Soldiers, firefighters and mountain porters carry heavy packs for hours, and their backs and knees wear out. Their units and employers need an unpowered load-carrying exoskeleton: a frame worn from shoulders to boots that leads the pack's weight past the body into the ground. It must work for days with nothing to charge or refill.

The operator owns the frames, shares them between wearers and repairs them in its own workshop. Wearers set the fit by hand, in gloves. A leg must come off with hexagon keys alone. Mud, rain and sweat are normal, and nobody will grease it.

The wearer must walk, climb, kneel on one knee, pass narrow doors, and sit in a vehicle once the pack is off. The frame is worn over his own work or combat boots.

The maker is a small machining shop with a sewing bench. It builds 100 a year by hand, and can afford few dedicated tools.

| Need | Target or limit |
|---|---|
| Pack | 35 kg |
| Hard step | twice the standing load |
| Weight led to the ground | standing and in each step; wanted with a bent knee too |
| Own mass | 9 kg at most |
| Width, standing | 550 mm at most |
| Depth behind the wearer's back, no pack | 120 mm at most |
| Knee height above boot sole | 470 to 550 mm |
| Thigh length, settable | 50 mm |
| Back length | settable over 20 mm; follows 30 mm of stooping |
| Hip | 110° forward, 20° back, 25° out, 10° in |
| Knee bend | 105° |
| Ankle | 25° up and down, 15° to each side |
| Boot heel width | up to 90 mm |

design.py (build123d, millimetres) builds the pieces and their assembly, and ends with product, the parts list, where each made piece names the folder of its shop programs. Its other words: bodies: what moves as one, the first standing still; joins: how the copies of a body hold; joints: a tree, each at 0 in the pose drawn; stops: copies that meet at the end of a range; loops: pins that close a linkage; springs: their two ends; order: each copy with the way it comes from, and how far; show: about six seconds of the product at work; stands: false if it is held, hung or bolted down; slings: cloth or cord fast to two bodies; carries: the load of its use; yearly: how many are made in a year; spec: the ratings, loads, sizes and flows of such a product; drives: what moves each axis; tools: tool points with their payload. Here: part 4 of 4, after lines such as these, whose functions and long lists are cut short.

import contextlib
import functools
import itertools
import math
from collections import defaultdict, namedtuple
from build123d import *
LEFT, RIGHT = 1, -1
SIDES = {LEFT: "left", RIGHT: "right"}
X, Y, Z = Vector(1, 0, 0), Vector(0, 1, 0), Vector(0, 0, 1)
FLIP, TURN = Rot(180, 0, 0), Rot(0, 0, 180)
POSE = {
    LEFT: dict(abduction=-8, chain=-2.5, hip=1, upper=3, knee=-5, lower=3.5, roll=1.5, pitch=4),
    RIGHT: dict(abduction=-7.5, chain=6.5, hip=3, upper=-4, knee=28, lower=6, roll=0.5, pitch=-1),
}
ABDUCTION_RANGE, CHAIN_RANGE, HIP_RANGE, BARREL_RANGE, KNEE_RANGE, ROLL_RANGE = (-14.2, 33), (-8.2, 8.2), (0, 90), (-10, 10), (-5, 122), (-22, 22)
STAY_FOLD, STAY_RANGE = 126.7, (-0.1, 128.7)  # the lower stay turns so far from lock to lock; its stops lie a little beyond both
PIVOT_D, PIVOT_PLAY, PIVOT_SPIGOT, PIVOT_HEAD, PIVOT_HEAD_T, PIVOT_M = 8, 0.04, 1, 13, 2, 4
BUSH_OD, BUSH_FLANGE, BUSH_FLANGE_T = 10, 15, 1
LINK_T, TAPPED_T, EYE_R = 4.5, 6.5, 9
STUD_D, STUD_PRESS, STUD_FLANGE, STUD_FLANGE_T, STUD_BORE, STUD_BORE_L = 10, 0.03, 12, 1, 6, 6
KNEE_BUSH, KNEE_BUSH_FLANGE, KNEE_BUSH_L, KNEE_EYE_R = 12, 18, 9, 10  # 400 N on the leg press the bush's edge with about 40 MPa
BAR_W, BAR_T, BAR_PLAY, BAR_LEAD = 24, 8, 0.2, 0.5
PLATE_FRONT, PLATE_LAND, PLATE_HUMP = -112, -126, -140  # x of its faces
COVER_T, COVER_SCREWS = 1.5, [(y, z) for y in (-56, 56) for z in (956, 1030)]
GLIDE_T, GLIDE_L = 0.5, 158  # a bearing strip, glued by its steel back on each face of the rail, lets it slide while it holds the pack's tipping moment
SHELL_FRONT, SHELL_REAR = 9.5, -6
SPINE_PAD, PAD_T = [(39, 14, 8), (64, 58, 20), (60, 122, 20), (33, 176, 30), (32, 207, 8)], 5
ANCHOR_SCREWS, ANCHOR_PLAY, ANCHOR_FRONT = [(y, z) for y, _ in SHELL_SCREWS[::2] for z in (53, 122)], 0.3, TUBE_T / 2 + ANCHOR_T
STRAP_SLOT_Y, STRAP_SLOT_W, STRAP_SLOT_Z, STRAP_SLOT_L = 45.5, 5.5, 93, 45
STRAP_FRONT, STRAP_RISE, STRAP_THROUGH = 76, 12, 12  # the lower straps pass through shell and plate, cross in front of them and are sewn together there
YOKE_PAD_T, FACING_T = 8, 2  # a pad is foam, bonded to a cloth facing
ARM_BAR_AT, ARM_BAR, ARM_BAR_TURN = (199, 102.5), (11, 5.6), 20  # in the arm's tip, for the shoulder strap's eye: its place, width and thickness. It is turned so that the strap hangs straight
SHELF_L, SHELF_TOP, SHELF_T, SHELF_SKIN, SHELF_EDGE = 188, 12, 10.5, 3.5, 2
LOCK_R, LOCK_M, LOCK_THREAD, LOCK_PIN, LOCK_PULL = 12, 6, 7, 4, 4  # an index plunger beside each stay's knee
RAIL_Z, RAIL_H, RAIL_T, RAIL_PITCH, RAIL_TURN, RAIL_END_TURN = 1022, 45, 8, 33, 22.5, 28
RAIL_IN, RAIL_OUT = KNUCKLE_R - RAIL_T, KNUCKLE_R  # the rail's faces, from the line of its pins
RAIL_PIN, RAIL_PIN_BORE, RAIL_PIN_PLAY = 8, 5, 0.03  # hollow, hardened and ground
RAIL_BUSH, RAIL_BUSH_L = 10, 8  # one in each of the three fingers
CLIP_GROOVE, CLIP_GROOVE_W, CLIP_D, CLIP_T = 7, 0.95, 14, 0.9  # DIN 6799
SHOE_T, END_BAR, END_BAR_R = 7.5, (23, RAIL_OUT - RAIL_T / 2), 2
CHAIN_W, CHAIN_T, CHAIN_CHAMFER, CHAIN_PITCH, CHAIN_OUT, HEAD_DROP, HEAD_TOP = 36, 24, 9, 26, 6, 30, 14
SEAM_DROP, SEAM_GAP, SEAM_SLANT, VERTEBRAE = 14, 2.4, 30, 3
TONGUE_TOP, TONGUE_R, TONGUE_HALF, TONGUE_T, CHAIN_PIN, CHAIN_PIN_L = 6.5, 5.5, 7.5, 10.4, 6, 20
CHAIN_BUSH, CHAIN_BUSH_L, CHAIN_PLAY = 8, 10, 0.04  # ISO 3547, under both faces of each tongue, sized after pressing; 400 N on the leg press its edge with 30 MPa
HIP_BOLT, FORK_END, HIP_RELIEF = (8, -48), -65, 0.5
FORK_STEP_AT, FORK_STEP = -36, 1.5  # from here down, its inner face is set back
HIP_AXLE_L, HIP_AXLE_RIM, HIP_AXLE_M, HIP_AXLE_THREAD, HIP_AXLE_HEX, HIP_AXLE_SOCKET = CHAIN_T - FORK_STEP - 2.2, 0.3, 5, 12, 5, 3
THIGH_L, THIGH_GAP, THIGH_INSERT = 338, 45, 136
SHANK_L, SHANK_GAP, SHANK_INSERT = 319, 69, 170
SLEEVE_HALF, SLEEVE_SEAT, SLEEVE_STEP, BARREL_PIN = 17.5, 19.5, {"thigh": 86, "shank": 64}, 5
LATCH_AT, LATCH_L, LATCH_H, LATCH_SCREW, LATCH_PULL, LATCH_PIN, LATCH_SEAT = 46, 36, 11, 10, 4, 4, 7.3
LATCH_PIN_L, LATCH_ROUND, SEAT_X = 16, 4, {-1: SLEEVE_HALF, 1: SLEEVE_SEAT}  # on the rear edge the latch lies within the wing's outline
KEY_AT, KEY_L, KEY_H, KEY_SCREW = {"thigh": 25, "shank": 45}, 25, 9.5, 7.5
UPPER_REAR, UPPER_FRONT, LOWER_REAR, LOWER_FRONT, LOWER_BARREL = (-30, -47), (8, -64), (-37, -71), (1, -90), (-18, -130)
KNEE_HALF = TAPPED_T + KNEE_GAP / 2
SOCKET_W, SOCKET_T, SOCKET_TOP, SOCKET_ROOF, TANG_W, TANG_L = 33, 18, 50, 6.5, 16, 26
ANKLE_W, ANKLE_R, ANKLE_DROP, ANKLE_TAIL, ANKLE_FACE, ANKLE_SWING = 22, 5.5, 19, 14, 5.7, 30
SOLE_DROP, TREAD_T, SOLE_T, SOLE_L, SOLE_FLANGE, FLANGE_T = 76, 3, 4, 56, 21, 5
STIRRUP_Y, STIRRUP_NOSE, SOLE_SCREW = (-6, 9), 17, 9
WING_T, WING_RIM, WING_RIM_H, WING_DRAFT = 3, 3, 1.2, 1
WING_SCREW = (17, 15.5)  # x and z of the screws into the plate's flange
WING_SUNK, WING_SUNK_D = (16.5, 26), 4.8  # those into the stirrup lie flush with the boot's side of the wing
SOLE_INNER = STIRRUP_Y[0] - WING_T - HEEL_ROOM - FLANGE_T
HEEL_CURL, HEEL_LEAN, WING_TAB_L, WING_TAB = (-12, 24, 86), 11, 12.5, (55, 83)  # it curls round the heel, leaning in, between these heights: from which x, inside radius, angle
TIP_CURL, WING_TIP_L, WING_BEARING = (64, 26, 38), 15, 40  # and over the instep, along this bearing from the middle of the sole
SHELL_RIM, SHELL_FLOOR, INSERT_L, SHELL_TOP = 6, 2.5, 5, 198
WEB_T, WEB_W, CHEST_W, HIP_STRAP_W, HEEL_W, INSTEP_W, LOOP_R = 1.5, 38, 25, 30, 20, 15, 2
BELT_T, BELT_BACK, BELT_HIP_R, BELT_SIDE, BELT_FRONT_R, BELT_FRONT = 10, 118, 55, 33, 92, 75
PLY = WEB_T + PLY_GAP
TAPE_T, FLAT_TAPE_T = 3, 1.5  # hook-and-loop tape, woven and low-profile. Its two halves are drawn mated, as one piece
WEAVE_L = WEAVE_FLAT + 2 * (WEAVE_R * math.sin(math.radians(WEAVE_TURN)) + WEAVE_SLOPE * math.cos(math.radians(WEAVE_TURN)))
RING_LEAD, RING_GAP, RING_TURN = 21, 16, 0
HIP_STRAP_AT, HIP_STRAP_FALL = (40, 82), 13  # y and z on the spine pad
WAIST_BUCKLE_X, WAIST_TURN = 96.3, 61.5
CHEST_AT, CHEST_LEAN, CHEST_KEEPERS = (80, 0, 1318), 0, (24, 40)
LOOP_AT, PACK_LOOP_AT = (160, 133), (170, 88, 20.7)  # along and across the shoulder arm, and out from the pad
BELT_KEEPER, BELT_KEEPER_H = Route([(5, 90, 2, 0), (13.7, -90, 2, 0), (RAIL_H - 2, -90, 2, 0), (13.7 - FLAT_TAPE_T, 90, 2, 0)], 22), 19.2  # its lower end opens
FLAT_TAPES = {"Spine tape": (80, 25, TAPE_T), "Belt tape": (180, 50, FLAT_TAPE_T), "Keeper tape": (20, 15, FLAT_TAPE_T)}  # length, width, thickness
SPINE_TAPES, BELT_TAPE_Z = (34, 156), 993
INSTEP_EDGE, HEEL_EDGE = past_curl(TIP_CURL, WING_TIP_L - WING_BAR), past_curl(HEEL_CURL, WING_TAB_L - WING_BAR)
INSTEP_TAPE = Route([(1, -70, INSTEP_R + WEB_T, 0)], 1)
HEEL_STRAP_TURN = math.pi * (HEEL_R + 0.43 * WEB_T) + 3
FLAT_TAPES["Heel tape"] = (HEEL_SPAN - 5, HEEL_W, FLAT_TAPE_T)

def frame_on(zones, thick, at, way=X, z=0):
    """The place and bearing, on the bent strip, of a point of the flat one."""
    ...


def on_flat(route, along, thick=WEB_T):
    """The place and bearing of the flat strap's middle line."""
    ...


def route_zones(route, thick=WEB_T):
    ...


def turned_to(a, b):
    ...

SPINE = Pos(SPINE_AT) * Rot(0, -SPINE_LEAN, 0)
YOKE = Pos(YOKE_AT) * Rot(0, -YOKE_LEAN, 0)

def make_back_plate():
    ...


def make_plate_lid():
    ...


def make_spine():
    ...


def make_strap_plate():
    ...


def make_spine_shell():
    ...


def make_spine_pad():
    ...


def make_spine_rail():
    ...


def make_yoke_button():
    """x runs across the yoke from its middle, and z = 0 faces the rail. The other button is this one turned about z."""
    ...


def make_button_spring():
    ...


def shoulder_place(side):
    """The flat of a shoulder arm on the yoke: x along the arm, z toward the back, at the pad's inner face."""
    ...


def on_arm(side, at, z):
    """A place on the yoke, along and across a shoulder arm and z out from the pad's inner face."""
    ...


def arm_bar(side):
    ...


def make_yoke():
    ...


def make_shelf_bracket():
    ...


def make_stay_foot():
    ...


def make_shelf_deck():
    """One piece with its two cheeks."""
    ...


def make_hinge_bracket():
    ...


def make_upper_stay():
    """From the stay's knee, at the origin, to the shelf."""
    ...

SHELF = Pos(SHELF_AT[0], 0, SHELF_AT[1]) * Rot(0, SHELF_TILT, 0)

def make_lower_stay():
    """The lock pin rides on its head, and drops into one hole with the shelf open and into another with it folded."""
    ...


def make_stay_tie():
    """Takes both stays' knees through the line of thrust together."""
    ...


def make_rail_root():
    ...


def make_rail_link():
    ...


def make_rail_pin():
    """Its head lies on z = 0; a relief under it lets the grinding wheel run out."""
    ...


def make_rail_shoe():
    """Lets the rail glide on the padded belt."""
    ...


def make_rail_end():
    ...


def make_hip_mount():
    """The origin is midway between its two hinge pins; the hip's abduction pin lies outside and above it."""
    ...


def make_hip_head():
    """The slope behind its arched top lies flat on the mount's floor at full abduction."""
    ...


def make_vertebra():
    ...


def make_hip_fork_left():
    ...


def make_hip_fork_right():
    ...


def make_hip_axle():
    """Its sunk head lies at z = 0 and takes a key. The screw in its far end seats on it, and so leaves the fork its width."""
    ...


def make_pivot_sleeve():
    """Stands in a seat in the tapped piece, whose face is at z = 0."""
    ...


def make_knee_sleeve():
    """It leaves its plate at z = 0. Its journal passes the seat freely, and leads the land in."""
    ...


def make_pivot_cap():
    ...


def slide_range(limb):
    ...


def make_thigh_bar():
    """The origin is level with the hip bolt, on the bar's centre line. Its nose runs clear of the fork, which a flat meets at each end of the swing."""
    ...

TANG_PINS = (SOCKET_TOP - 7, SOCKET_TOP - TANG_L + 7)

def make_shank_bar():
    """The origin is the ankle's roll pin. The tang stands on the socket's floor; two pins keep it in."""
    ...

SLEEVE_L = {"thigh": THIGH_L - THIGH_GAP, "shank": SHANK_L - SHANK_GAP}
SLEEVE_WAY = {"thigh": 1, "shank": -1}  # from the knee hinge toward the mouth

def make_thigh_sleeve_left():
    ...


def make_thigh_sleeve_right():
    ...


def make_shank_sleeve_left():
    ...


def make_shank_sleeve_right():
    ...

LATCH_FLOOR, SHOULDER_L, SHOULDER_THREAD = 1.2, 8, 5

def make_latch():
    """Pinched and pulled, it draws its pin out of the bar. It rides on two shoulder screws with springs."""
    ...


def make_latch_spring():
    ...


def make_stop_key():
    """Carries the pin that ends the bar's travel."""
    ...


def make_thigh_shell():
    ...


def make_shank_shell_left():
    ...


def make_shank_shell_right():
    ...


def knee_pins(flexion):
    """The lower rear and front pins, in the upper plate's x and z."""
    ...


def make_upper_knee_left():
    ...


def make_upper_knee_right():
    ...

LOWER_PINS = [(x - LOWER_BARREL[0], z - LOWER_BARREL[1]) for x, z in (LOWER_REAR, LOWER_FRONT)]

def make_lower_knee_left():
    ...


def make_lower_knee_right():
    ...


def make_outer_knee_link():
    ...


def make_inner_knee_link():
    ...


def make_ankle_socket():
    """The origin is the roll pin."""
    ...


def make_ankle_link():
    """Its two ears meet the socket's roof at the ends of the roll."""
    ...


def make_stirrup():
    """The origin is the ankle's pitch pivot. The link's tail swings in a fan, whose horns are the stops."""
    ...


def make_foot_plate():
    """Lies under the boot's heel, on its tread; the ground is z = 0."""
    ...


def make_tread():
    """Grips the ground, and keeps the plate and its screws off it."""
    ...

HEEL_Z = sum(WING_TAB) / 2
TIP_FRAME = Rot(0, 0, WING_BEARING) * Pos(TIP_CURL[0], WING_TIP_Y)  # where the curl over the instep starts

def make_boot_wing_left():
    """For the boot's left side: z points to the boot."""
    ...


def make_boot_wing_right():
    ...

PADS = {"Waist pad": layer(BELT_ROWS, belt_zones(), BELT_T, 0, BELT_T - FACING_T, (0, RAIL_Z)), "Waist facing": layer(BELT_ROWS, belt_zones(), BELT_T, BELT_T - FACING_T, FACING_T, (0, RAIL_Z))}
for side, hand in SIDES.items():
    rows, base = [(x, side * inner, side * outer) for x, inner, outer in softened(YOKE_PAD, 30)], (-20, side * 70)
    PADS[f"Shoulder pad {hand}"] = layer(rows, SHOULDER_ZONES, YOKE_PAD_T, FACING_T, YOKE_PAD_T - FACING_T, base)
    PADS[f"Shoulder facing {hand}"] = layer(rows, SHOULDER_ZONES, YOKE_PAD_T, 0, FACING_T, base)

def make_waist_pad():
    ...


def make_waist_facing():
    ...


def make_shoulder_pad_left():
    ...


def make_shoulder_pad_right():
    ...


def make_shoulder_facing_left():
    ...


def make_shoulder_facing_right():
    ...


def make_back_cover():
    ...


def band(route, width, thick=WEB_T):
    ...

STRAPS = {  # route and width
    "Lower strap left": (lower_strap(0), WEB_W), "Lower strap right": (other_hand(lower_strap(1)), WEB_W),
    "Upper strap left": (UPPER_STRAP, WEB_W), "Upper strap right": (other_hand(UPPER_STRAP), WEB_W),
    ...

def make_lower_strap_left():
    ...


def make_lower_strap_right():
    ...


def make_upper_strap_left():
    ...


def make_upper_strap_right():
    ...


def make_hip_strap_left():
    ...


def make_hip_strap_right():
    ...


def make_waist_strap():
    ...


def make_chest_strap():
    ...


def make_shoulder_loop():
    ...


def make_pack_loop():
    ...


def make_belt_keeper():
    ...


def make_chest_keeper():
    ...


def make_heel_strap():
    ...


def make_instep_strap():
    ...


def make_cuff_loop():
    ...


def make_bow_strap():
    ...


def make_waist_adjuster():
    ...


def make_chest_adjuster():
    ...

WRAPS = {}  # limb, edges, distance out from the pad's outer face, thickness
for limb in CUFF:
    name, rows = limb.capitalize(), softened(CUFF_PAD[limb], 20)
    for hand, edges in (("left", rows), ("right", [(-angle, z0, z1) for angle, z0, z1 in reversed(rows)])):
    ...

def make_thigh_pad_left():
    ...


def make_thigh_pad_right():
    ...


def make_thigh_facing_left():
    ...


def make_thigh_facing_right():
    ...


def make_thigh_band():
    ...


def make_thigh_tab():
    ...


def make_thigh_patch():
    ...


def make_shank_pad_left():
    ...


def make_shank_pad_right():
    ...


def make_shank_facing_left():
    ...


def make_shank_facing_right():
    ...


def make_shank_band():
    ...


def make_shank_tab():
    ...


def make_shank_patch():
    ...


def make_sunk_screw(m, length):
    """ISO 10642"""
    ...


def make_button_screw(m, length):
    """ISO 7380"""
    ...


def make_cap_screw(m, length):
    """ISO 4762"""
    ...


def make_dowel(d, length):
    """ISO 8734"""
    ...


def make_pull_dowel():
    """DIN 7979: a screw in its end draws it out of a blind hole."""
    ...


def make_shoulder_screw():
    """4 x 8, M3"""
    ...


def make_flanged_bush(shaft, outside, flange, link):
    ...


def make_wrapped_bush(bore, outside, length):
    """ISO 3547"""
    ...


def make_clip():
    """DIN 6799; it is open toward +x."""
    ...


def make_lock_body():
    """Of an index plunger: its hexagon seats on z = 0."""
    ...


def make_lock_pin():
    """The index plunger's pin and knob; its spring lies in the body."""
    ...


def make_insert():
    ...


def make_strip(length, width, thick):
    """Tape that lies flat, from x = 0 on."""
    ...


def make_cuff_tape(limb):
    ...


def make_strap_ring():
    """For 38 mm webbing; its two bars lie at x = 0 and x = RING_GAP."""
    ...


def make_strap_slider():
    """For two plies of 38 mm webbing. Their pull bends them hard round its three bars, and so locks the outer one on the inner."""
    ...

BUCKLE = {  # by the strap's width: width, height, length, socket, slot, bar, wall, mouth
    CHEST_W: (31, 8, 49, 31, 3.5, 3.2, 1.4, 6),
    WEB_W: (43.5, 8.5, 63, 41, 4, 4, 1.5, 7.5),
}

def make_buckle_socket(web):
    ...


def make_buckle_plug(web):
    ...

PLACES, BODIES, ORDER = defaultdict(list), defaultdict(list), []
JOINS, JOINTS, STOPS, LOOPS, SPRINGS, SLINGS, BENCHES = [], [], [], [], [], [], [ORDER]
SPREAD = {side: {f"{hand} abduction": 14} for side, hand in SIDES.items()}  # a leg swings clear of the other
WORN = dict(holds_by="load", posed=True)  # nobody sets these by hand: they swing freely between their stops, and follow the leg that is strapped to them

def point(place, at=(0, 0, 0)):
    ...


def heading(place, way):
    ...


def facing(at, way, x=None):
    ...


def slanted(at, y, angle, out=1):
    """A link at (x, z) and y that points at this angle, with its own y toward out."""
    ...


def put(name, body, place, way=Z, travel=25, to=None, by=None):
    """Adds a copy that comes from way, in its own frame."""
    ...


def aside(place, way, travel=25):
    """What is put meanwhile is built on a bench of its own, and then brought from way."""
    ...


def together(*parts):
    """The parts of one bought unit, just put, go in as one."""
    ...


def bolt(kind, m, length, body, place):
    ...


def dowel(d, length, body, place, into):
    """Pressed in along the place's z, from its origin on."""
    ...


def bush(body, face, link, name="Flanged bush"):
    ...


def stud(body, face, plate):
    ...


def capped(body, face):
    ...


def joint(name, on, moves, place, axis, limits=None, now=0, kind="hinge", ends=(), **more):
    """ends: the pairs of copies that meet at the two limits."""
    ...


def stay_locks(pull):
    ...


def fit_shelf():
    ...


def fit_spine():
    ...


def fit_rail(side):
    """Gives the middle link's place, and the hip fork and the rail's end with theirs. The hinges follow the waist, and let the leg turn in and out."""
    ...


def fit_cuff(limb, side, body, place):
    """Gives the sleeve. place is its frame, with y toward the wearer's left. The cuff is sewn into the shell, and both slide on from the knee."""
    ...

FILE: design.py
def fit_latch(limb, side, place, tube, bar, on, moves):
    """The stop key and the latch on a sleeve, and the slide that they govern."""
    body, way, name = f"{SIDES[side]} {limb}", SLEEVE_WAY[limb], f"{SIDES[side]} {limb} latch"
    seat = lambda edge, depth: place * facing((edge * SEAT_X[edge], 0, way * (SLEEVE_L[limb] - depth)), X * edge, Z)
    at = seat(1, KEY_AT[limb])
    with aside(at, Z):
        key = put("Stop key", body, at)
        stop = dowel(LATCH_PIN, 20, body, at * Pos(0, 0, KEY_H - 20), key)
    for x in (-KEY_SCREW, KEY_SCREW):
        bolt("Countersunk", 3, 16, body, at * Pos(x, 0, KEY_H))
    at = seat(-1, LATCH_AT)
    with aside(at, Z):
        latch = put("Latch", name, at)
        pin = dowel(LATCH_PIN, LATCH_PIN_L, name, at * Pos(0, 0, LATCH_SEAT - LATCH_PIN_L), latch)
    for x in (-LATCH_SCREW, LATCH_SCREW):
        spring = put("Latch spring", name, at * Pos(x, 0, LATCH_FLOOR), Z, 15)
        screw_head = put("Shoulder screw", body, at * Pos(x, 0), Z, 25)
        SPRINGS.append({"copy": spring, "from": [name, point(at, (x, 0, LATCH_FLOOR))], "to": [body, point(at, (x, 0, SHOULDER_L))]})
    joint(name, body, name, at, Z, (0, LATCH_PULL), kind="slide", ends=((latch, tube), (latch, screw_head)))
    joint(f"{body} length", on, moves, place, -Z, slide_range(limb), kind="slide", ends=((stop, bar), (stop, bar)), holds_by=[pin, bar], after={name: LATCH_PULL})


def knee_crank(flexion):
    """How far the outer link has turned at this flexion."""
    return turned_to(UPPER_REAR, LOWER_FRONT) - turned_to(UPPER_REAR, knee_pins(flexion)[1])


def fit_leg(side, fork, place):
    """It is built on a bench, and hung in the hip fork, which lies at place."""
    hand, pose = SIDES[side], POSE[side]
    about, out, spread = Rot(0, 0, 90 - 90 * side), Y * side, SPREAD[side]
    roll = lambda angle: Rot(side * angle, 0, 0)
    named = lambda body: f"{hand} {body}"

    axle = place * Pos(HIP_BOLT[0], 0, HIP_BOLT[1])
    with aside(axle, -Z, 30):
        place = axle * Rot(0, -pose["hip"], 0) * Pos(-HIP_BOLT[0], 0)
        bar = put("Thigh bar", named("thigh bar"), place)
        put("Hip bush", named("thigh bar"), axle * facing(Y * -BAR_T / 2, Y), -Z, 12, bar, "press")
        joint(named("hip"), named("hip fork"), named("thigh bar"), axle, -Y, HIP_RANGE, pose["hip"], ends=((bar, fork), (bar, fork)), after=spread, **WORN)

        place = place * Pos(0, 0, -THIGH_L)
        with aside(place, -Z, THIGH_INSERT + 5):
            thigh = fit_cuff("thigh", side, named("thigh"), place)
        fit_latch("thigh", side, place, thigh, bar, named("thigh bar"), named("thigh"))

        knee, (rear, front) = place * roll(pose["upper"]), knee_pins(pose["knee"])
        face = lambda at, way: knee * facing((at[0], way * side * KNEE_HALF, at[1]), out * way)
        crossed = (("outer", 1, UPPER_REAR, front), ("inner", -1, UPPER_FRONT, rear))

        def knee_link_on(which, way, start, end):
            with aside(knee, out * way, 12):
                link = put(f"{which.capitalize()} knee link", named(f"{which} link"), knee * slanted(start, way * side * (KNEE_HALF + BUSH_FLANGE_T), turned_to(start, end), way * side))
                for at in (start, end):
                    bush(named(f"{which} link"), face(at, way), link, "Knee bush")
            capped(named("upper knee"), face(start, way))

        with aside(knee, -Z):
            upper = put(f"Upper knee {hand}", named("upper knee"), knee)
            for _, way, start, _ in crossed:
                stud(named("upper knee"), face(start, way), upper)
        dowel(BARREL_PIN, 35, named("thigh"), place * facing(X * -SLEEVE_HALF, X), thigh)
        joint(named("knee tilt"), named("thigh"), named("upper knee"), place, X * side, BARREL_RANGE, pose["upper"], ends=((upper, thigh), (upper, thigh)), after=spread, **WORN)
        knee_link_on(*crossed[0])
        place = knee * Pos(rear[0], 0, rear[1]) * Rot(0, pose["knee"], 0) * Pos(-LOWER_PINS[0][0], 0, -LOWER_PINS[0][1])
        with aside(knee, -out, 35):
            lower = put(f"Lower knee {hand}", named("lower knee"), place)
            for _, way, _, end in crossed:
                stud(named("lower knee"), face(end, way), lower)
        knee_link_on(*crossed[1])
        for _, way, _, end in crossed:
            capped(named("lower knee"), face(end, way))
        joint(named("knee"), named("upper knee"), named("outer link"), face(UPPER_REAR, 1), Z * side, [knee_crank(a) for a in KNEE_RANGE], knee_crank(pose["knee"]), ends=((upper, lower), None), after=spread, **WORN)
        joint(named("knee front pin"), named("outer link"), named("lower knee"), face(front, 1), Z * side)
        joint(named("knee inner pin"), named("upper knee"), named("inner link"), face(UPPER_FRONT, -1), Z * -side)
        LOOPS.append({"between": [named("inner link"), named("lower knee")], "at": point(face(rear, -1)), "axis": heading(knee, Y)})

        place = place * roll(pose["lower"])
        with aside(place, -Z):
            shank = fit_cuff("shank", side, named("shank"), place)
        dowel(BARREL_PIN, 35, named("shank"), place * facing(X * -SLEEVE_HALF, X), shank)
        joint(named("shank tilt"), named("lower knee"), named("shank"), place, X * side, BARREL_RANGE, pose["lower"], ends=((lower, shank), (lower, shank)), after=spread, **WORN)

        ankle, body = place * Pos(0, 0, -SHANK_L), named("shank bar")
        with aside(place, -Z, SHANK_INSERT + 5):
            bar = put("Shank bar", body, ankle)
            socket = put("Ankle socket", body, ankle, -Z, TANG_L + 5)
            for z in TANG_PINS:
                dowel(LATCH_PIN, SOCKET_T, body, ankle * facing((0, -SOCKET_T / 2, z), Y), socket)
        fit_latch("shank", side, place, shank, bar, named("shank"), body)
        place = ankle * roll(pose["roll"])
        with aside(place, -Z):
            link = put("Ankle link", named("ankle link"), place * about)
            stud(named("ankle link"), place * about * facing((0, ANKLE_FACE, -ANKLE_DROP), -Y), link)
        dowel(BARREL_PIN, 32, body, ankle * facing(X * (0.5 - SOCKET_W / 2), X), socket)
        joint(named("ankle roll"), body, named("ankle link"), ankle, X * side, ROLL_RANGE, pose["roll"], ends=((link, socket), (link, socket)), **WORN)
        stirrup = fit_foot(side, place * Pos(0, 0, -ANKLE_DROP) * Rot(0, -pose["pitch"], 0))
        joint(named("ankle"), named("ankle link"), named("foot"), place * Pos(0, 0, -ANKLE_DROP), -Y, (-ANKLE_SWING, ANKLE_SWING), pose["pitch"], ends=((link, stirrup), (link, stirrup)), **WORN)
    put("Hip axle", named("hip fork"), axle * facing(out * CHAIN_T / 2, out))
    bolt("Countersunk", HIP_AXLE_M, 10, named("hip fork"), axle * facing(out * (FORK_STEP - CHAIN_T / 2), -out))


def fit_foot(side, place):
    """place is the ankle's pitch pivot."""
    body, out, turned = f"{SIDES[side]} foot", Y * side, place * Rot(0, 0, 90 - 90 * side)
    face, sole = turned * facing((0, ANKLE_FACE, 0), -Y), turned * Pos(0, 0, -SOLE_DROP)
    with aside(turned, -Y, 15):
        stirrup = put("Stirrup", body, turned)
        bush(body, face, stirrup, "Knee bush")
    capped(f"{SIDES[side]} ankle link", face)
    with aside(sole, -Z):
        put("Tread", body, sole, -Z, 10, put("Foot plate", body, sole), "glue")
    for way in (-1, 1):
        bolt("Countersunk", 4, 12, body, sole * facing((way * SOLE_SCREW, 0, TREAD_T), -Z))
    wings = []
    for y, flank in ((STIRRUP_Y[0], side), (SOLE_INNER, -side)):
        wings.append(put(f"Boot wing {SIDES[flank]}", body, place * facing((0, side * (y - WING_T / 2) + WING_T / 2, -SOLE_DROP), -Y, X), Z * side, 10))
        for way in (-1, 1):
            screw_size, (x, z) = (("Countersunk", 4, 10), WING_SUNK) if flank == side else (("Button", 5, 8), WING_SCREW)
            bolt(*screw_size, body, sole * facing((way * x, y - WING_T, z), -Y))

    x, z, _ = (TIP_FRAME * Pos(INSTEP_EDGE[0], 0)).position
    instep = place * facing((x, side * (STIRRUP_Y[0] - INSTEP_EDGE[1]), z - SOLE_DROP), -out, X.rotate(Axis.Y, -WING_BEARING)) * Rot(0, -TIP_CURL[2], 0)
    heel = place * facing((HEEL_CURL[0] - HEEL_EDGE[0] / math.cos(math.radians(HEEL_LEAN)), side * (STIRRUP_Y[0] - HEEL_EDGE[1]), HEEL_Z - SOLE_DROP), -X.rotate(Axis.Y, HEEL_LEAN), -out)
    for name, bar, tape_at in (("Instep", instep, (-1, -1, -TAPE_T)), ("Heel", heel, (-1, HEEL_STRAP_TURN, WEB_T))):
        route = STRAPS[f"{name} strap"][0]
        start = round_bar(route, bar, 0, WING_T)
        webbing = put(f"{name} strap", body, start, None, to=wings[0], by="tie")
        put(f"{name} tape", body, start * on_strap(route, *tape_at), None, to=webbing, by="sew")
    return stirrup


def on_strap(route, bend, past=0, z=0):
    """A place on a strap, this far past the start of one of its bends."""
    zones = route_zones(route)
    flat = on_flat(route, zones[bend].start + past)
    return frame_on(zones, WEB_T, flat.position, Vector(heading(flat, X)), z)


def looped(route, bar):
    """Places a strap whose first eye lies round a bar; from there it leaves along the place's x."""
    zones = route_zones(route)
    return bar * frame_on(zones, WEB_T, X * (zones[1].end + 0.01), X, WEB_T + zones[1].radius).inverse()


def round_bar(route, bar, width, thick):
    """Places a strap whose first half turn lies round a flat bar; from there it leaves along the place's x. Width 0: the place is the bar's square edge."""
    zones = route_zones(route)
    turn = next(zone for zone in zones if zone.angle == 180)
    return bar * Pos(-max(width - thick, 0) / 2, 0) * frame_on(zones, WEB_T, X * (turn.end + 0.01), X, WEB_T + turn.radius).inverse()


def fit_buckle(web, body, middle):
    """middle lies between its two bars; z is its thickness."""
    _, height, closed, socket, *_ = BUCKLE[web]
    return together(*(put(f"Buckle {half} {web}", body, middle * Pos(socket - closed / 2, 0, -height / 2), -Z) for half in ("socket", "plug")))  # drawn closed, with both halves on one body

def fit_harness(shell, anchor, yoke, rails):
    """Belt, hip straps and spine pad come off together, for washing; the straps that carry load end round bars of the frame."""
    back = facing((PLATE_FRONT + COVER_T, 0, 0), -X, -Y)
    cover = put("Back cover", "frame", back, -Z, 10)
    for y, z in COVER_SCREWS:
        bolt("Button", 4, 10, "frame", facing((PLATE_FRONT + COVER_T, y, z), X))
    tape = put("Belt tape", "frame", facing((PLATE_FRONT + COVER_T, -FLAT_TAPES["Belt tape"][0] / 2, BELT_TAPE_Z), X, Y), Z, 10, cover, "glue")
    belt = put("Waist facing", "frame", back * Pos(0, 0, -FLAT_TAPE_T - FACING_T), None, to=tape, by="sew")
    put("Waist pad", "frame", back * Pos(0, 0, -FLAT_TAPE_T - BELT_T), None, to=belt, by="glue")
    slots = {side: SPINE * facing((ANCHOR_FRONT + PLY * (side == RIGHT), side * STRAP_SLOT_Y, STRAP_SLOT_Z - 2), X, (Y * side).rotate(Axis.X, side * STRAP_RISE)) for side in SIDES}
    starts = {side: slot * Pos(-STRAP_FRONT, 0) for side, slot in slots.items()}
    lower = {}
    for side, hand in SIDES.items():
        weave = starts[side] * on_strap(STRAPS[f"Lower strap {hand}"][0], 3, 0, PLY)
        slider = put("Strap slider", "frame", weave * Pos(WEAVE_L / 2, -side * PLY / 2), -Z, 15)
        lower[side] = put(f"Lower strap {hand}", "frame", starts[side], None)
        JOINS.append([slider, lower[side], "clamp"])
    JOINS.extend([[lower[LEFT], anchor, "tie"], [lower[RIGHT], lower[LEFT], "sew"]])  # the left one lies on the plate, the right one on the left
    tapes = [put("Spine tape", "frame", SPINE * facing((SHELL_FRONT, -FLAT_TAPES["Spine tape"][0] / 2, z), X, Y), Z, 10, shell, "glue") for z in SPINE_TAPES]
    pad = put("Spine pad", "frame", SPINE * facing((SHELL_FRONT + TAPE_T, 0, 0), X, Y), Z, 15)
    JOINS.extend([pad, tape, "sew"] for tape in tapes)
    chest = Pos(CHEST_AT) * Rot(0, -CHEST_LEAN, 0)
    chest_buckle = fit_buckle(CHEST_W, "yoke", chest * facing((0, 0, 0), -X, Y))
    waist_buckle = fit_buckle(WEB_W, "left rail end", facing((WAIST_BUCKLE_X, 0, RAIL_Z), -X, Y))
    for side, hand in SIDES.items():
        link, _, (end, at) = rails[side]
        on_belt = link * facing((RAIL_PITCH / 2, RAIL_OUT - BELT_KEEPER_H, side * (RAIL_H / 2 + 9.5)), Y, Z * -side)
        tape = put("Keeper tape", "frame", on_belt * on_strap(BELT_KEEPER, -1, 5, -FLAT_TAPE_T), None, to=belt, by="sew")
        keeper = put("Belt keeper", "frame", on_belt, None, to=belt, by="sew")
        JOINS.append([keeper, tape, "sew"])
        SLINGS.append([keeper, "frame", f"{hand} rail link 2"])
        bar = at * Pos(END_BAR) * Rot(0, 0, RAIL_END_TURN - WAIST_TURN) * Rot(90, 0, 0)
        name = "Waist adjuster" if side == LEFT else "Waist strap"
        waist = put(name, f"{hand} rail end", looped(STRAPS[name][0], bar), None, to=end, by="tie")  # here, and wherever webbing is tied, a sewn eye or a turn round a bar
        if side == LEFT:
            JOINS.append([waist, waist_buckle[1], "tie"])
        else:
            SLINGS.append([waist, "right rail end", "left rail end"])
        start = SPINE * facing((SHELL_FRONT + TAPE_T + PAD_T, side * HIP_STRAP_AT[0], HIP_STRAP_AT[1]), X, (Y * side).rotate(Axis.X, -side * HIP_STRAP_FALL))
        JOINS.append([put(f"Hip strap {hand}", "frame", start, None, to=pad, by="sew"), belt, "sew"])

        arm = YOKE * shoulder_place(side)
        foam = put(f"Shoulder pad {hand}", "yoke", arm * Pos(0, 0, FACING_T), None, to=yoke, by="glue")
        cushion = put(f"Shoulder facing {hand}", "yoke", arm, None, to=foam, by="glue")
        loop = put("Shoulder loop", "yoke", YOKE * on_arm(side, LOOP_AT, -WEB_T) * Rot(0, 0, side * 90), None, to=cushion, by="sew")
        put("Pack loop", "yoke", YOKE * on_arm(side, PACK_LOOP_AT[:2], PACK_LOOP_AT[2]) * TURN, None, to=loop, by="sew")

        route = STRAPS[f"Upper strap {hand}"][0]
        start = round_bar(route, YOKE * arm_bar(side), *ARM_BAR)
        upper = put(f"Upper strap {hand}", "yoke", start, None, to=yoke, by="tie")
        put("Strap ring", "yoke", start * on_strap(route, -2, 0, -LOOP_R) * Rot(0, RING_TURN, 0), None, to=upper, by="tie")
        SLINGS.append([lower[side], "frame", "yoke"])

        _, _, closed, _, slot, bar_t, *_ = BUCKLE[CHEST_W]
        name, inset = ("Chest adjuster", bar_t + slot) if side == LEFT else ("Chest strap", 0)
        route = STRAPS[name][0]
        start = looped(route, chest * facing(Y * side * ((closed - bar_t) / 2 - inset), -X, Y * side))
        webbing = put(name, "yoke", start, None, to=upper, by="sew")
        JOINS.append([webbing, chest_buckle[side == LEFT], "tie"])
        for past in CHEST_KEEPERS:
            put("Chest keeper", "yoke", start * on_strap(route, -1, past + inset - route.bends[-1][0], -WEB_T) * Rot(0, 0, 90), None, to=webbing, by="sew")


BACK_PLATE = put("Back plate", "frame", Location())
RAILS = {side: fit_rail(side) for side in SIDES}
fit_shelf()
SPINE_PARTS = fit_spine()
for side in SIDES:
    fit_leg(side, *RAILS[side][1])
fit_harness(*SPINE_PARTS, RAILS)


def copies(name, piece):
    return [place * piece for place in PLACES[name]]


if __name__ == "__main__":
    assembly = Compound(children=[
        *copies("Back plate", make_back_plate()),  # Back plate
        *copies("Plate lid", make_plate_lid()),  # Plate lid
        *copies("Shelf bracket", make_shelf_bracket()),  # Shelf bracket
        *copies("Stay foot", make_stay_foot()),  # Stay foot
        *copies("Shelf deck", make_shelf_deck()),  # Shelf deck
        *copies("Hinge bracket", make_hinge_bracket()),  # Hinge bracket
        *copies("Pivot sleeve", make_pivot_sleeve()),  # Pivot sleeve
        *copies("Knee sleeve", make_knee_sleeve()),  # Knee sleeve
        *copies("Pivot cap", make_pivot_cap()),  # Pivot cap
        *copies("Upper stay", make_upper_stay()),  # Upper stay
        *copies("Lower stay", make_lower_stay()),  # Lower stay
        *copies("Stay tie", make_stay_tie()),  # Stay tie
        *copies("Spine", make_spine()),  # Spine
        *copies("Spine shell", make_spine_shell()),  # Spine shell
        *copies("Strap plate", make_strap_plate()),  # Strap plate
        *copies("Spine rail", make_spine_rail()),  # Spine rail
        *copies("Yoke", make_yoke()),  # Yoke
        *copies("Yoke button", make_yoke_button()),  # Yoke button
        *copies("Button spring", make_button_spring()),  # Button spring
        *copies("Rail root", make_rail_root()),  # Rail root
        *copies("Rail link", make_rail_link()),  # Rail link
        *copies("Rail shoe", make_rail_shoe()),  # Rail shoe
        *copies("Hip mount", make_hip_mount()),  # Hip mount
        *copies("Rail end", make_rail_end()),  # Rail end
        *copies("Hip head", make_hip_head()),  # Hip head
        *copies("Vertebra", make_vertebra()),  # Vertebra
        *copies("Hip fork left", make_hip_fork_left()),  # Hip fork left
        *copies("Thigh bar", make_thigh_bar()),  # Thigh bar
        *copies("Hip axle", make_hip_axle()),  # Hip axle
        *copies("Thigh sleeve left", make_thigh_sleeve_left()),  # Thigh sleeve left
        *copies("Thigh shell", make_thigh_shell()),  # Thigh shell
        *copies("Thigh pad left", make_thigh_pad_left()),  # Thigh pad left
        *copies("Thigh facing left", make_thigh_facing_left()),  # Thigh facing left
        *copies("Thigh band", make_thigh_band()),  # Thigh band
        *copies("Thigh tab", make_thigh_tab()),  # Thigh tab
        *copies("Thigh patch", make_thigh_patch()),  # Thigh patch
        *copies("Cuff loop", make_cuff_loop()),  # Cuff loop
        *copies("Stop key", make_stop_key()),  # Stop key
        *copies("Latch", make_latch()),  # Latch
        *copies("Latch spring", make_latch_spring()),  # Latch spring
        *copies("Upper knee left", make_upper_knee_left()),  # Upper knee left
        *copies("Outer knee link", make_outer_knee_link()),  # Outer knee link
        *copies("Inner knee link", make_inner_knee_link()),  # Inner knee link
        *copies("Lower knee left", make_lower_knee_left()),  # Lower knee left
        *copies("Shank sleeve left", make_shank_sleeve_left()),  # Shank sleeve left
        *copies("Shank shell left", make_shank_shell_left()),  # Shank shell left
        *copies("Shank pad left", make_shank_pad_left()),  # Shank pad left
        *copies("Shank facing left", make_shank_facing_left()),  # Shank facing left
        *copies("Shank band", make_shank_band()),  # Shank band
        *copies("Shank tab", make_shank_tab()),  # Shank tab
        *copies("Shank patch", make_shank_patch()),  # Shank patch
        *copies("Bow strap", make_bow_strap()),  # Bow strap
        *copies("Shank bar", make_shank_bar()),  # Shank bar
        *copies("Ankle socket", make_ankle_socket()),  # Ankle socket
        *copies("Ankle link", make_ankle_link()),  # Ankle link
        *copies("Stirrup", make_stirrup()),  # Stirrup
        *copies("Foot plate", make_foot_plate()),  # Foot plate
        *copies("Tread", make_tread()),  # Tread
        *copies("Boot wing left", make_boot_wing_left()),  # Boot wing left
        *copies("Boot wing right", make_boot_wing_right()),  # Boot wing right
        *copies("Heel strap", make_heel_strap()),  # Heel strap
        *copies("Instep strap", make_instep_strap()),  # Instep strap
        *copies("Hip fork right", make_hip_fork_right()),  # Hip fork right
        *copies("Thigh sleeve right", make_thigh_sleeve_right()),  # Thigh sleeve right
        *copies("Thigh pad right", make_thigh_pad_right()),  # Thigh pad right
        *copies("Thigh facing right", make_thigh_facing_right()),  # Thigh facing right
        *copies("Upper knee right", make_upper_knee_right()),  # Upper knee right
        *copies("Lower knee right", make_lower_knee_right()),  # Lower knee right
        *copies("Shank sleeve right", make_shank_sleeve_right()),  # Shank sleeve right
        *copies("Shank shell right", make_shank_shell_right()),  # Shank shell right
        *copies("Shank pad right", make_shank_pad_right()),  # Shank pad right
        *copies("Shank facing right", make_shank_facing_right()),  # Shank facing right
        *copies("Back cover", make_back_cover()),  # Back cover
        *copies("Waist facing", make_waist_facing()),  # Waist facing
        *copies("Waist pad", make_waist_pad()),  # Waist pad
        *copies("Spine pad", make_spine_pad()),  # Spine pad
        *copies("Belt keeper", make_belt_keeper()),  # Belt keeper
        *copies("Waist adjuster", make_waist_adjuster()),  # Waist adjuster
        *copies("Hip strap left", make_hip_strap_left()),  # Hip strap left
        *copies("Shoulder pad left", make_shoulder_pad_left()),  # Shoulder pad left
        *copies("Shoulder facing left", make_shoulder_facing_left()),  # Shoulder facing left
        *copies("Shoulder loop", make_shoulder_loop()),  # Shoulder loop
        *copies("Pack loop", make_pack_loop()),  # Pack loop
        *copies("Upper strap left", make_upper_strap_left()),  # Upper strap left
        *copies("Lower strap left", make_lower_strap_left()),  # Lower strap left
        *copies("Chest adjuster", make_chest_adjuster()),  # Chest adjuster
        *copies("Chest keeper", make_chest_keeper()),  # Chest keeper
        *copies("Waist strap", make_waist_strap()),  # Waist strap
        *copies("Hip strap right", make_hip_strap_right()),  # Hip strap right
        *copies("Shoulder pad right", make_shoulder_pad_right()),  # Shoulder pad right
        *copies("Shoulder facing right", make_shoulder_facing_right()),  # Shoulder facing right
        *copies("Upper strap right", make_upper_strap_right()),  # Upper strap right
        *copies("Lower strap right", make_lower_strap_right()),  # Lower strap right
        *copies("Chest strap", make_chest_strap()),  # Chest strap
        *copies("Buckle plug 25", make_buckle_plug(CHEST_W)),  # Buckle plug 25
        *copies("Buckle plug 38", make_buckle_plug(WEB_W)),  # Buckle plug 38
        *copies("Buckle socket 25", make_buckle_socket(CHEST_W)),  # Buckle socket 25
        *copies("Buckle socket 38", make_buckle_socket(WEB_W)),  # Buckle socket 38
        *copies("Button screw M3x6", make_button_screw(3, 6)),  # Button screw M3x6
        *copies("Button screw M4x10", make_button_screw(4, 10)),  # Button screw M4x10
        *copies("Button screw M5x8", make_button_screw(5, 8)),  # Button screw M5x8
        *copies("Button screw M5x14", make_button_screw(5, 14)),  # Button screw M5x14
        *copies("Button screw M5x16", make_button_screw(5, 16)),  # Button screw M5x16
        *copies("Cap screw M4x12", make_cap_screw(4, 12)),  # Cap screw M4x12
        *copies("Cap screw M5x16", make_cap_screw(5, 16)),  # Cap screw M5x16
        *copies("Cap screw M5x8", make_cap_screw(5, 8)),  # Cap screw M5x8
        *copies("Countersunk screw M3x16", make_sunk_screw(3, 16)),  # Countersunk screw M3x16
        *copies("Countersunk screw M4x10", make_sunk_screw(4, 10)),  # Countersunk screw M4x10
        *copies("Countersunk screw M4x12", make_sunk_screw(4, 12)),  # Countersunk screw M4x12
        *copies("Countersunk screw M4x14", make_sunk_screw(4, 14)),  # Countersunk screw M4x14
        *copies("Countersunk screw M5x10", make_sunk_screw(5, 10)),  # Countersunk screw M5x10
        *copies("Dowel 4x10", make_dowel(4, 10)),  # Dowel 4x10
        *copies("Dowel 4x14", make_dowel(4, 14)),  # Dowel 4x14
        *copies("Dowel 4x16", make_dowel(4, 16)),  # Dowel 4x16
        *copies("Dowel 4x18", make_dowel(4, 18)),  # Dowel 4x18
        *copies("Dowel 4x20", make_dowel(4, 20)),  # Dowel 4x20
        *copies("Dowel 4x40", make_dowel(4, 40)),  # Dowel 4x40
        *copies("Dowel 5x32", make_dowel(5, 32)),  # Dowel 5x32
        *copies("Dowel 5x35", make_dowel(5, 35)),  # Dowel 5x35
        *copies("Dowel 5x50", make_dowel(5, 50)),  # Dowel 5x50
        *copies("Flanged bush", make_flanged_bush(PIVOT_D, BUSH_OD, BUSH_FLANGE, LINK_T)),  # Flanged bush
        *copies("Hip bush", make_wrapped_bush(PIVOT_D, BUSH_OD, BAR_T)),  # Hip bush
        *copies("Knee bush", make_flanged_bush(STUD_D, KNEE_BUSH, KNEE_BUSH_FLANGE, KNEE_BUSH_L - BUSH_FLANGE_T)),  # Knee bush
        *copies("Rail bush", make_wrapped_bush(RAIL_PIN, RAIL_BUSH, RAIL_BUSH_L)),  # Rail bush
        *copies("Chain bush", make_wrapped_bush(CHAIN_PIN + CHAIN_PLAY, CHAIN_BUSH, CHAIN_BUSH_L)),  # Chain bush
        *copies("Rail pin", make_rail_pin()),  # Rail pin
        *copies("Rail clip", make_clip()),  # Rail clip
        *copies("Stay lock body", make_lock_body()),  # Stay lock body
        *copies("Stay lock pin", make_lock_pin()),  # Stay lock pin
        *copies("Insert M4", make_insert()),  # Insert M4
        *copies("Pull dowel", make_pull_dowel()),  # Pull dowel
        *copies("Shoulder screw", make_shoulder_screw()),  # Shoulder screw
        *copies("Strap ring", make_strap_ring()),  # Strap ring
        *copies("Strap slider", make_strap_slider()),  # Strap slider
        *copies("Glide strip", make_strip(GLIDE_L, BAR_W, GLIDE_T)),  # Glide strip
        *copies("Spine tape", make_strip(*FLAT_TAPES["Spine tape"])),  # Spine tape
        *copies("Belt tape", make_strip(*FLAT_TAPES["Belt tape"])),  # Belt tape
        *copies("Keeper tape", make_strip(*FLAT_TAPES["Keeper tape"])),  # Keeper tape
        *copies("Heel tape", make_strip(*FLAT_TAPES["Heel tape"])),  # Heel tape
        *copies("Instep tape", band(INSTEP_TAPE, INSTEP_W, TAPE_T)),  # Instep tape
        *copies("Thigh tape", make_cuff_tape("thigh")),  # Thigh tape
        *copies("Shank tape", make_cuff_tape("shank")),  # Shank tape
    ])

METAL, DARK, BLACK, CLOTH, PALE = "#6a6b6e anodised aluminium", "#505154 anodised aluminium", "#1e1e20 anodised aluminium", "#6b6b6d fabric", "#848486 fabric"
MADE = {  # material and finish: pieces
    ("aluminium 7075-T6", METAL): ["Spine rail", "Upper stay", "Shank bar", "Foot plate"],
    ("aluminium 7075-T73", METAL): [  # pins or bushes are pressed into these
        "Hinge bracket", "Lower stay", "Rail root", "Rail link", "Rail end", "Hip mount", "Hip head", "Vertebra", "Hip fork left", "Hip fork right",
        "Thigh bar", "Upper knee left", "Upper knee right", "Lower knee left", "Lower knee right", "Outer knee link", "Inner knee link",
        "Ankle socket", "Ankle link", "Stirrup"],
    ("aluminium 6061-T6", METAL): ["Spine", "Thigh sleeve left", "Thigh sleeve right", "Shank sleeve left", "Shank sleeve right", "Latch", "Yoke button", "Strap plate", "Stay tie"],
    ("aluminium 6061-T6", DARK): ["Back plate", "Shelf bracket", "Stay foot", "Shelf deck"],
    ("aluminium 6061-T6", BLACK): ["Stop key", "Rail shoe"],
    ("stainless steel 303", "stainless steel"): ["Pivot sleeve", "Knee sleeve", "Pivot cap", "Hip axle"],
    ("stainless steel 420", "ground steel"): ["Rail pin"],
    ("stainless steel 304", "stainless steel"): ["Latch spring", "Button spring"],
    ("rubber", "black rubber"): ["Tread"],
    ("ASA", "#5c5d60 paint"): ["Yoke", "Spine shell", "Thigh shell", "Shank shell left", "Shank shell right"],
    ("PA6", "#5c5d60 plastic"): ["Boot wing left", "Boot wing right"],  # a toughened grade, as in ski and snowshoe bindings
    ("ABS", "#505154 plastic"): ["Back cover", "Plate lid"],
    ("foam", "#646466 fabric"): [name for name in [*PADS, *WRAPS] if "pad" in name],
    ("fabric", "#555557 fabric"): ["Spine pad", *(name for name in [*PADS, *WRAPS] if "facing" in name)],
    ("fabric", "#505052 fabric"): [name for name in WRAPS if "band" in name or "patch" in name],
    ("fabric", PALE): ["Thigh tab", "Shank tab"],
    ("fabric", CLOTH): list(STRAPS),
}
STANDARDS = {"Countersunk screw": "ISO10642", "Button screw": "ISO7380", "Cap screw": "ISO4762"}
DOWELS = {name: [int(size) for size in name.split()[1].split("x")] for name in PLACES if name.startswith("Dowel")}
HARDENED = {"material": "hardened stainless steel 420, 52 HRC", "finish": "ground steel"}
COMPOSITE = {"material": "mild steel strip with sintered bronze and PTFE lining", "finish": "tin-plated steel"}
PLUNGER = f"short index plunger M{LOCK_M} x {LOCK_THREAD}, pin {LOCK_PIN}, travel {LOCK_PULL}, sprung, no rest position"
TAPES = {
    "Spine tape": ("25 mm, self-adhesive hook and sew-on loop", 1.5), "Belt tape": ("50 mm, low-profile, self-adhesive hook and sew-on loop", 5.5),
    "Keeper tape": ("15 mm, low-profile, sew-on", 0.2), "Heel tape": ("20 mm, low-profile, high shear, sew-on", 0.5), "Instep tape": ("15 mm, high shear, sew-on", 0.7),
    "Thigh tape": ("50 mm, low-profile, sew-on", 4.2), "Shank tape": ("50 mm, low-profile, sew-on", 2.8),
}
BOUGHT = {
    **{name: {"bought": name.replace(kind, standard)} for name in PLACES for kind, standard in STANDARDS.items() if name.startswith(kind)},
    **{name: {"bought": f"hardened dowel pin {d} m6 x {length}, stainless steel, ISO 8734", **HARDENED, "grams": round(0.0077 * math.pi * d * d / 4 * length, 2)} for name, (d, length) in DOWELS.items()},
    "Pull dowel": {"bought": f"hardened pull dowel {CHAIN_PIN} m6 x {CHAIN_PIN_L}, tapped M4, with air flat, stainless steel, DIN 7979", **HARDENED, "grams": 3.8},
    "Insert M4": {"bought": f"INSERT M4x{INSERT_L}"},
    "Flanged bush": {"bought": "flanged plain bush 8 x 10 x 5.5, flange 15, plastic", "material": "filled pa6 with solid lubricant", "finish": "dark grey plastic", "grams": 0.37},
    "Knee bush": {"bought": "flanged composite bush 10 x 12 x 9, flange 18", **COMPOSITE, "grams": 3.39},
    "Hip bush": {"bought": "wrapped composite bush 8 x 10 x 8", **COMPOSITE, "grams": 1.7},
    "Rail bush": {"bought": "wrapped composite bush 8 x 10 x 8", **COMPOSITE, "grams": 1.7},
    "Chain bush": {"bought": "wrapped composite bush 6 x 8 x 10", **COMPOSITE, "grams": 1.65},
    "Rail clip": {"bought": f"DIN6799 {CLIP_GROOVE}"},
    "Stay lock body": {"bought": PLUNGER, "material": "stainless steel 303", "finish": "stainless steel", "grams": 2,
                       "threads": [{"male": True, "d": LOCK_M, "pitch": 1, "from": [0, 0, 0], "to": [0, 0, -LOCK_THREAD]}]},
    "Stay lock pin": {"bought": PLUNGER, "material": "hardened stainless steel pin, with a pa6 knob", "finish": "#444446 plastic", "grams": 2.5},
    "Shoulder screw": {"bought": "shoulder screw 4 x 8, M3, 12.9", "material": "alloy steel 12.9", "finish": "blackened steel", "grams": 1.8,
                       "threads": [{"male": True, "d": 3, "pitch": 0.5, "from": [0, 0, -0.8], "to": [0, 0, -SHOULDER_THREAD]}]},
    "Glide strip": {"bought": f"steel-backed composite bearing strip {BAR_W} x {GLIDE_T}, {GLIDE_L} long", **COMPOSITE, "grams": 14},
    **{name: {"bought": f"hook-and-loop tape, {kind}", "material": "fabric", "finish": "#444446 fabric", "grams": grams} for name, (kind, grams) in TAPES.items()},
    "Strap slider": {"bought": "three-bar webbing slider 38 mm, aluminium, 2 kN", "material": "aluminium 7075-T6", "finish": BLACK, "grams": 3.5},
    "Strap ring": {"bought": "welded rectangular webbing ring 38 mm, wire 4", "material": "stainless steel 304", "finish": "blackened steel", "grams": 12},
    **{f"Buckle {half} {web}": {"bought": f"side-release buckle {web} mm, acetal, black", "material": "pom", "finish": "#444446 plastic", "grams": grams}
       for web, half, grams in ((CHEST_W, "socket", 3.2), (CHEST_W, "plug", 2.8), (WEB_W, "socket", 6.4), (WEB_W, "plug", 5.6))},
}
PAYLOAD_KG = 35
STANCE_N = 400  # pack and frame, on one leg
STRAP_N = 200  # on one shoulder strap, in a step at 2 g


def stride(**legs):
    move = {}
    for side, hand in SIDES.items():
        (abduction, chain, hip, knee, pitch), pose = legs[hand], POSE[side]
        move |= {f"{hand} {link} hinge": chain - pose["chain"] for link in [*(f"vertebra {k + 1}" for k in range(VERTEBRAE)), "hip fork"]}
        move |= {f"{hand} abduction": abduction - pose["abduction"], f"{hand} hip": hip - pose["hip"], f"{hand} ankle": pitch - pose["pitch"],
                 f"{hand} knee": round(knee_crank(knee) - knee_crank(pose["knee"]), 2)}
    return move


product = {
    "name": "Load-carrying exoskeleton",
    "yearly": 100,
    "pieces": {**{name: {"folder": name.lower().replace(" ", "_"), "material": material, "finish": finish} for (material, finish), names in MADE.items() for name in names}, **BOUGHT},
    "bodies": dict(BODIES),
    "joins": JOINS,
    "joints": JOINTS,
    "stops": STOPS,
    "loops": LOOPS,
    "springs": SPRINGS,
    "slings": SLINGS,
    "order": ORDER,
    "show": [
        {"move": {**stride(left=(8, 3, 30, 70, 10), right=(6, -2.5, 1, KNEE_RANGE[0], 4)), "spine": 10}, "seconds": 1.5},
        {"move": {**stride(left=(4, -2.5, 1, KNEE_RANGE[0], 4), right=(6, 6.5, 34, 80, 8)), "spine": 0}, "seconds": 1.5},
        {"move": {**stride(left=(16, 4, 60, 95, 20), right=(4, -2.5, 1, KNEE_RANGE[0], 4)), "spine": 25}, "seconds": 1.5},
        {"move": {**stride(left=(4, -2.5, 1, KNEE_RANGE[0], 4), right=(4, 6.5, 3, 28, -1)), "spine": 0, **stay_locks(LOCK_PULL)}, "seconds": 1},
        {"move": {"stays": STAY_FOLD}, "seconds": 1},
        {"move": stay_locks(0), "seconds": 0.3},
    ],
    "drives": [],  # it has no motor: the wearer moves every axis
    "tools": [{"on": "Shelf deck-1", "at": point(SHELF, (-SHELF_L / 2, 0, SHELF_TOP)), "payload_kg": PAYLOAD_KG}],
    "carries": [{"on": ["Shelf deck-1"], "newtons": 10 * PAYLOAD_KG}],
    "stands": False,  # it is worn
    "spec": {
        "grams": 7000,
        "loads": [
            {"on": "Hip mount-1", "newtons": STANCE_N, "way": [0, 0, 1]},
            {"on": "Yoke-1", "newtons": STRAP_N, "way": [0, 0, -1], "at": point(YOKE * arm_bar(LEFT))},
            {"on": "Strap plate-1", "newtons": STRAP_N, "way": [1, 0, 0], "at": point(SPINE, (ANCHOR_FRONT, STRAP_SLOT_Y, STRAP_SLOT_Z))},
        ],
    },
}
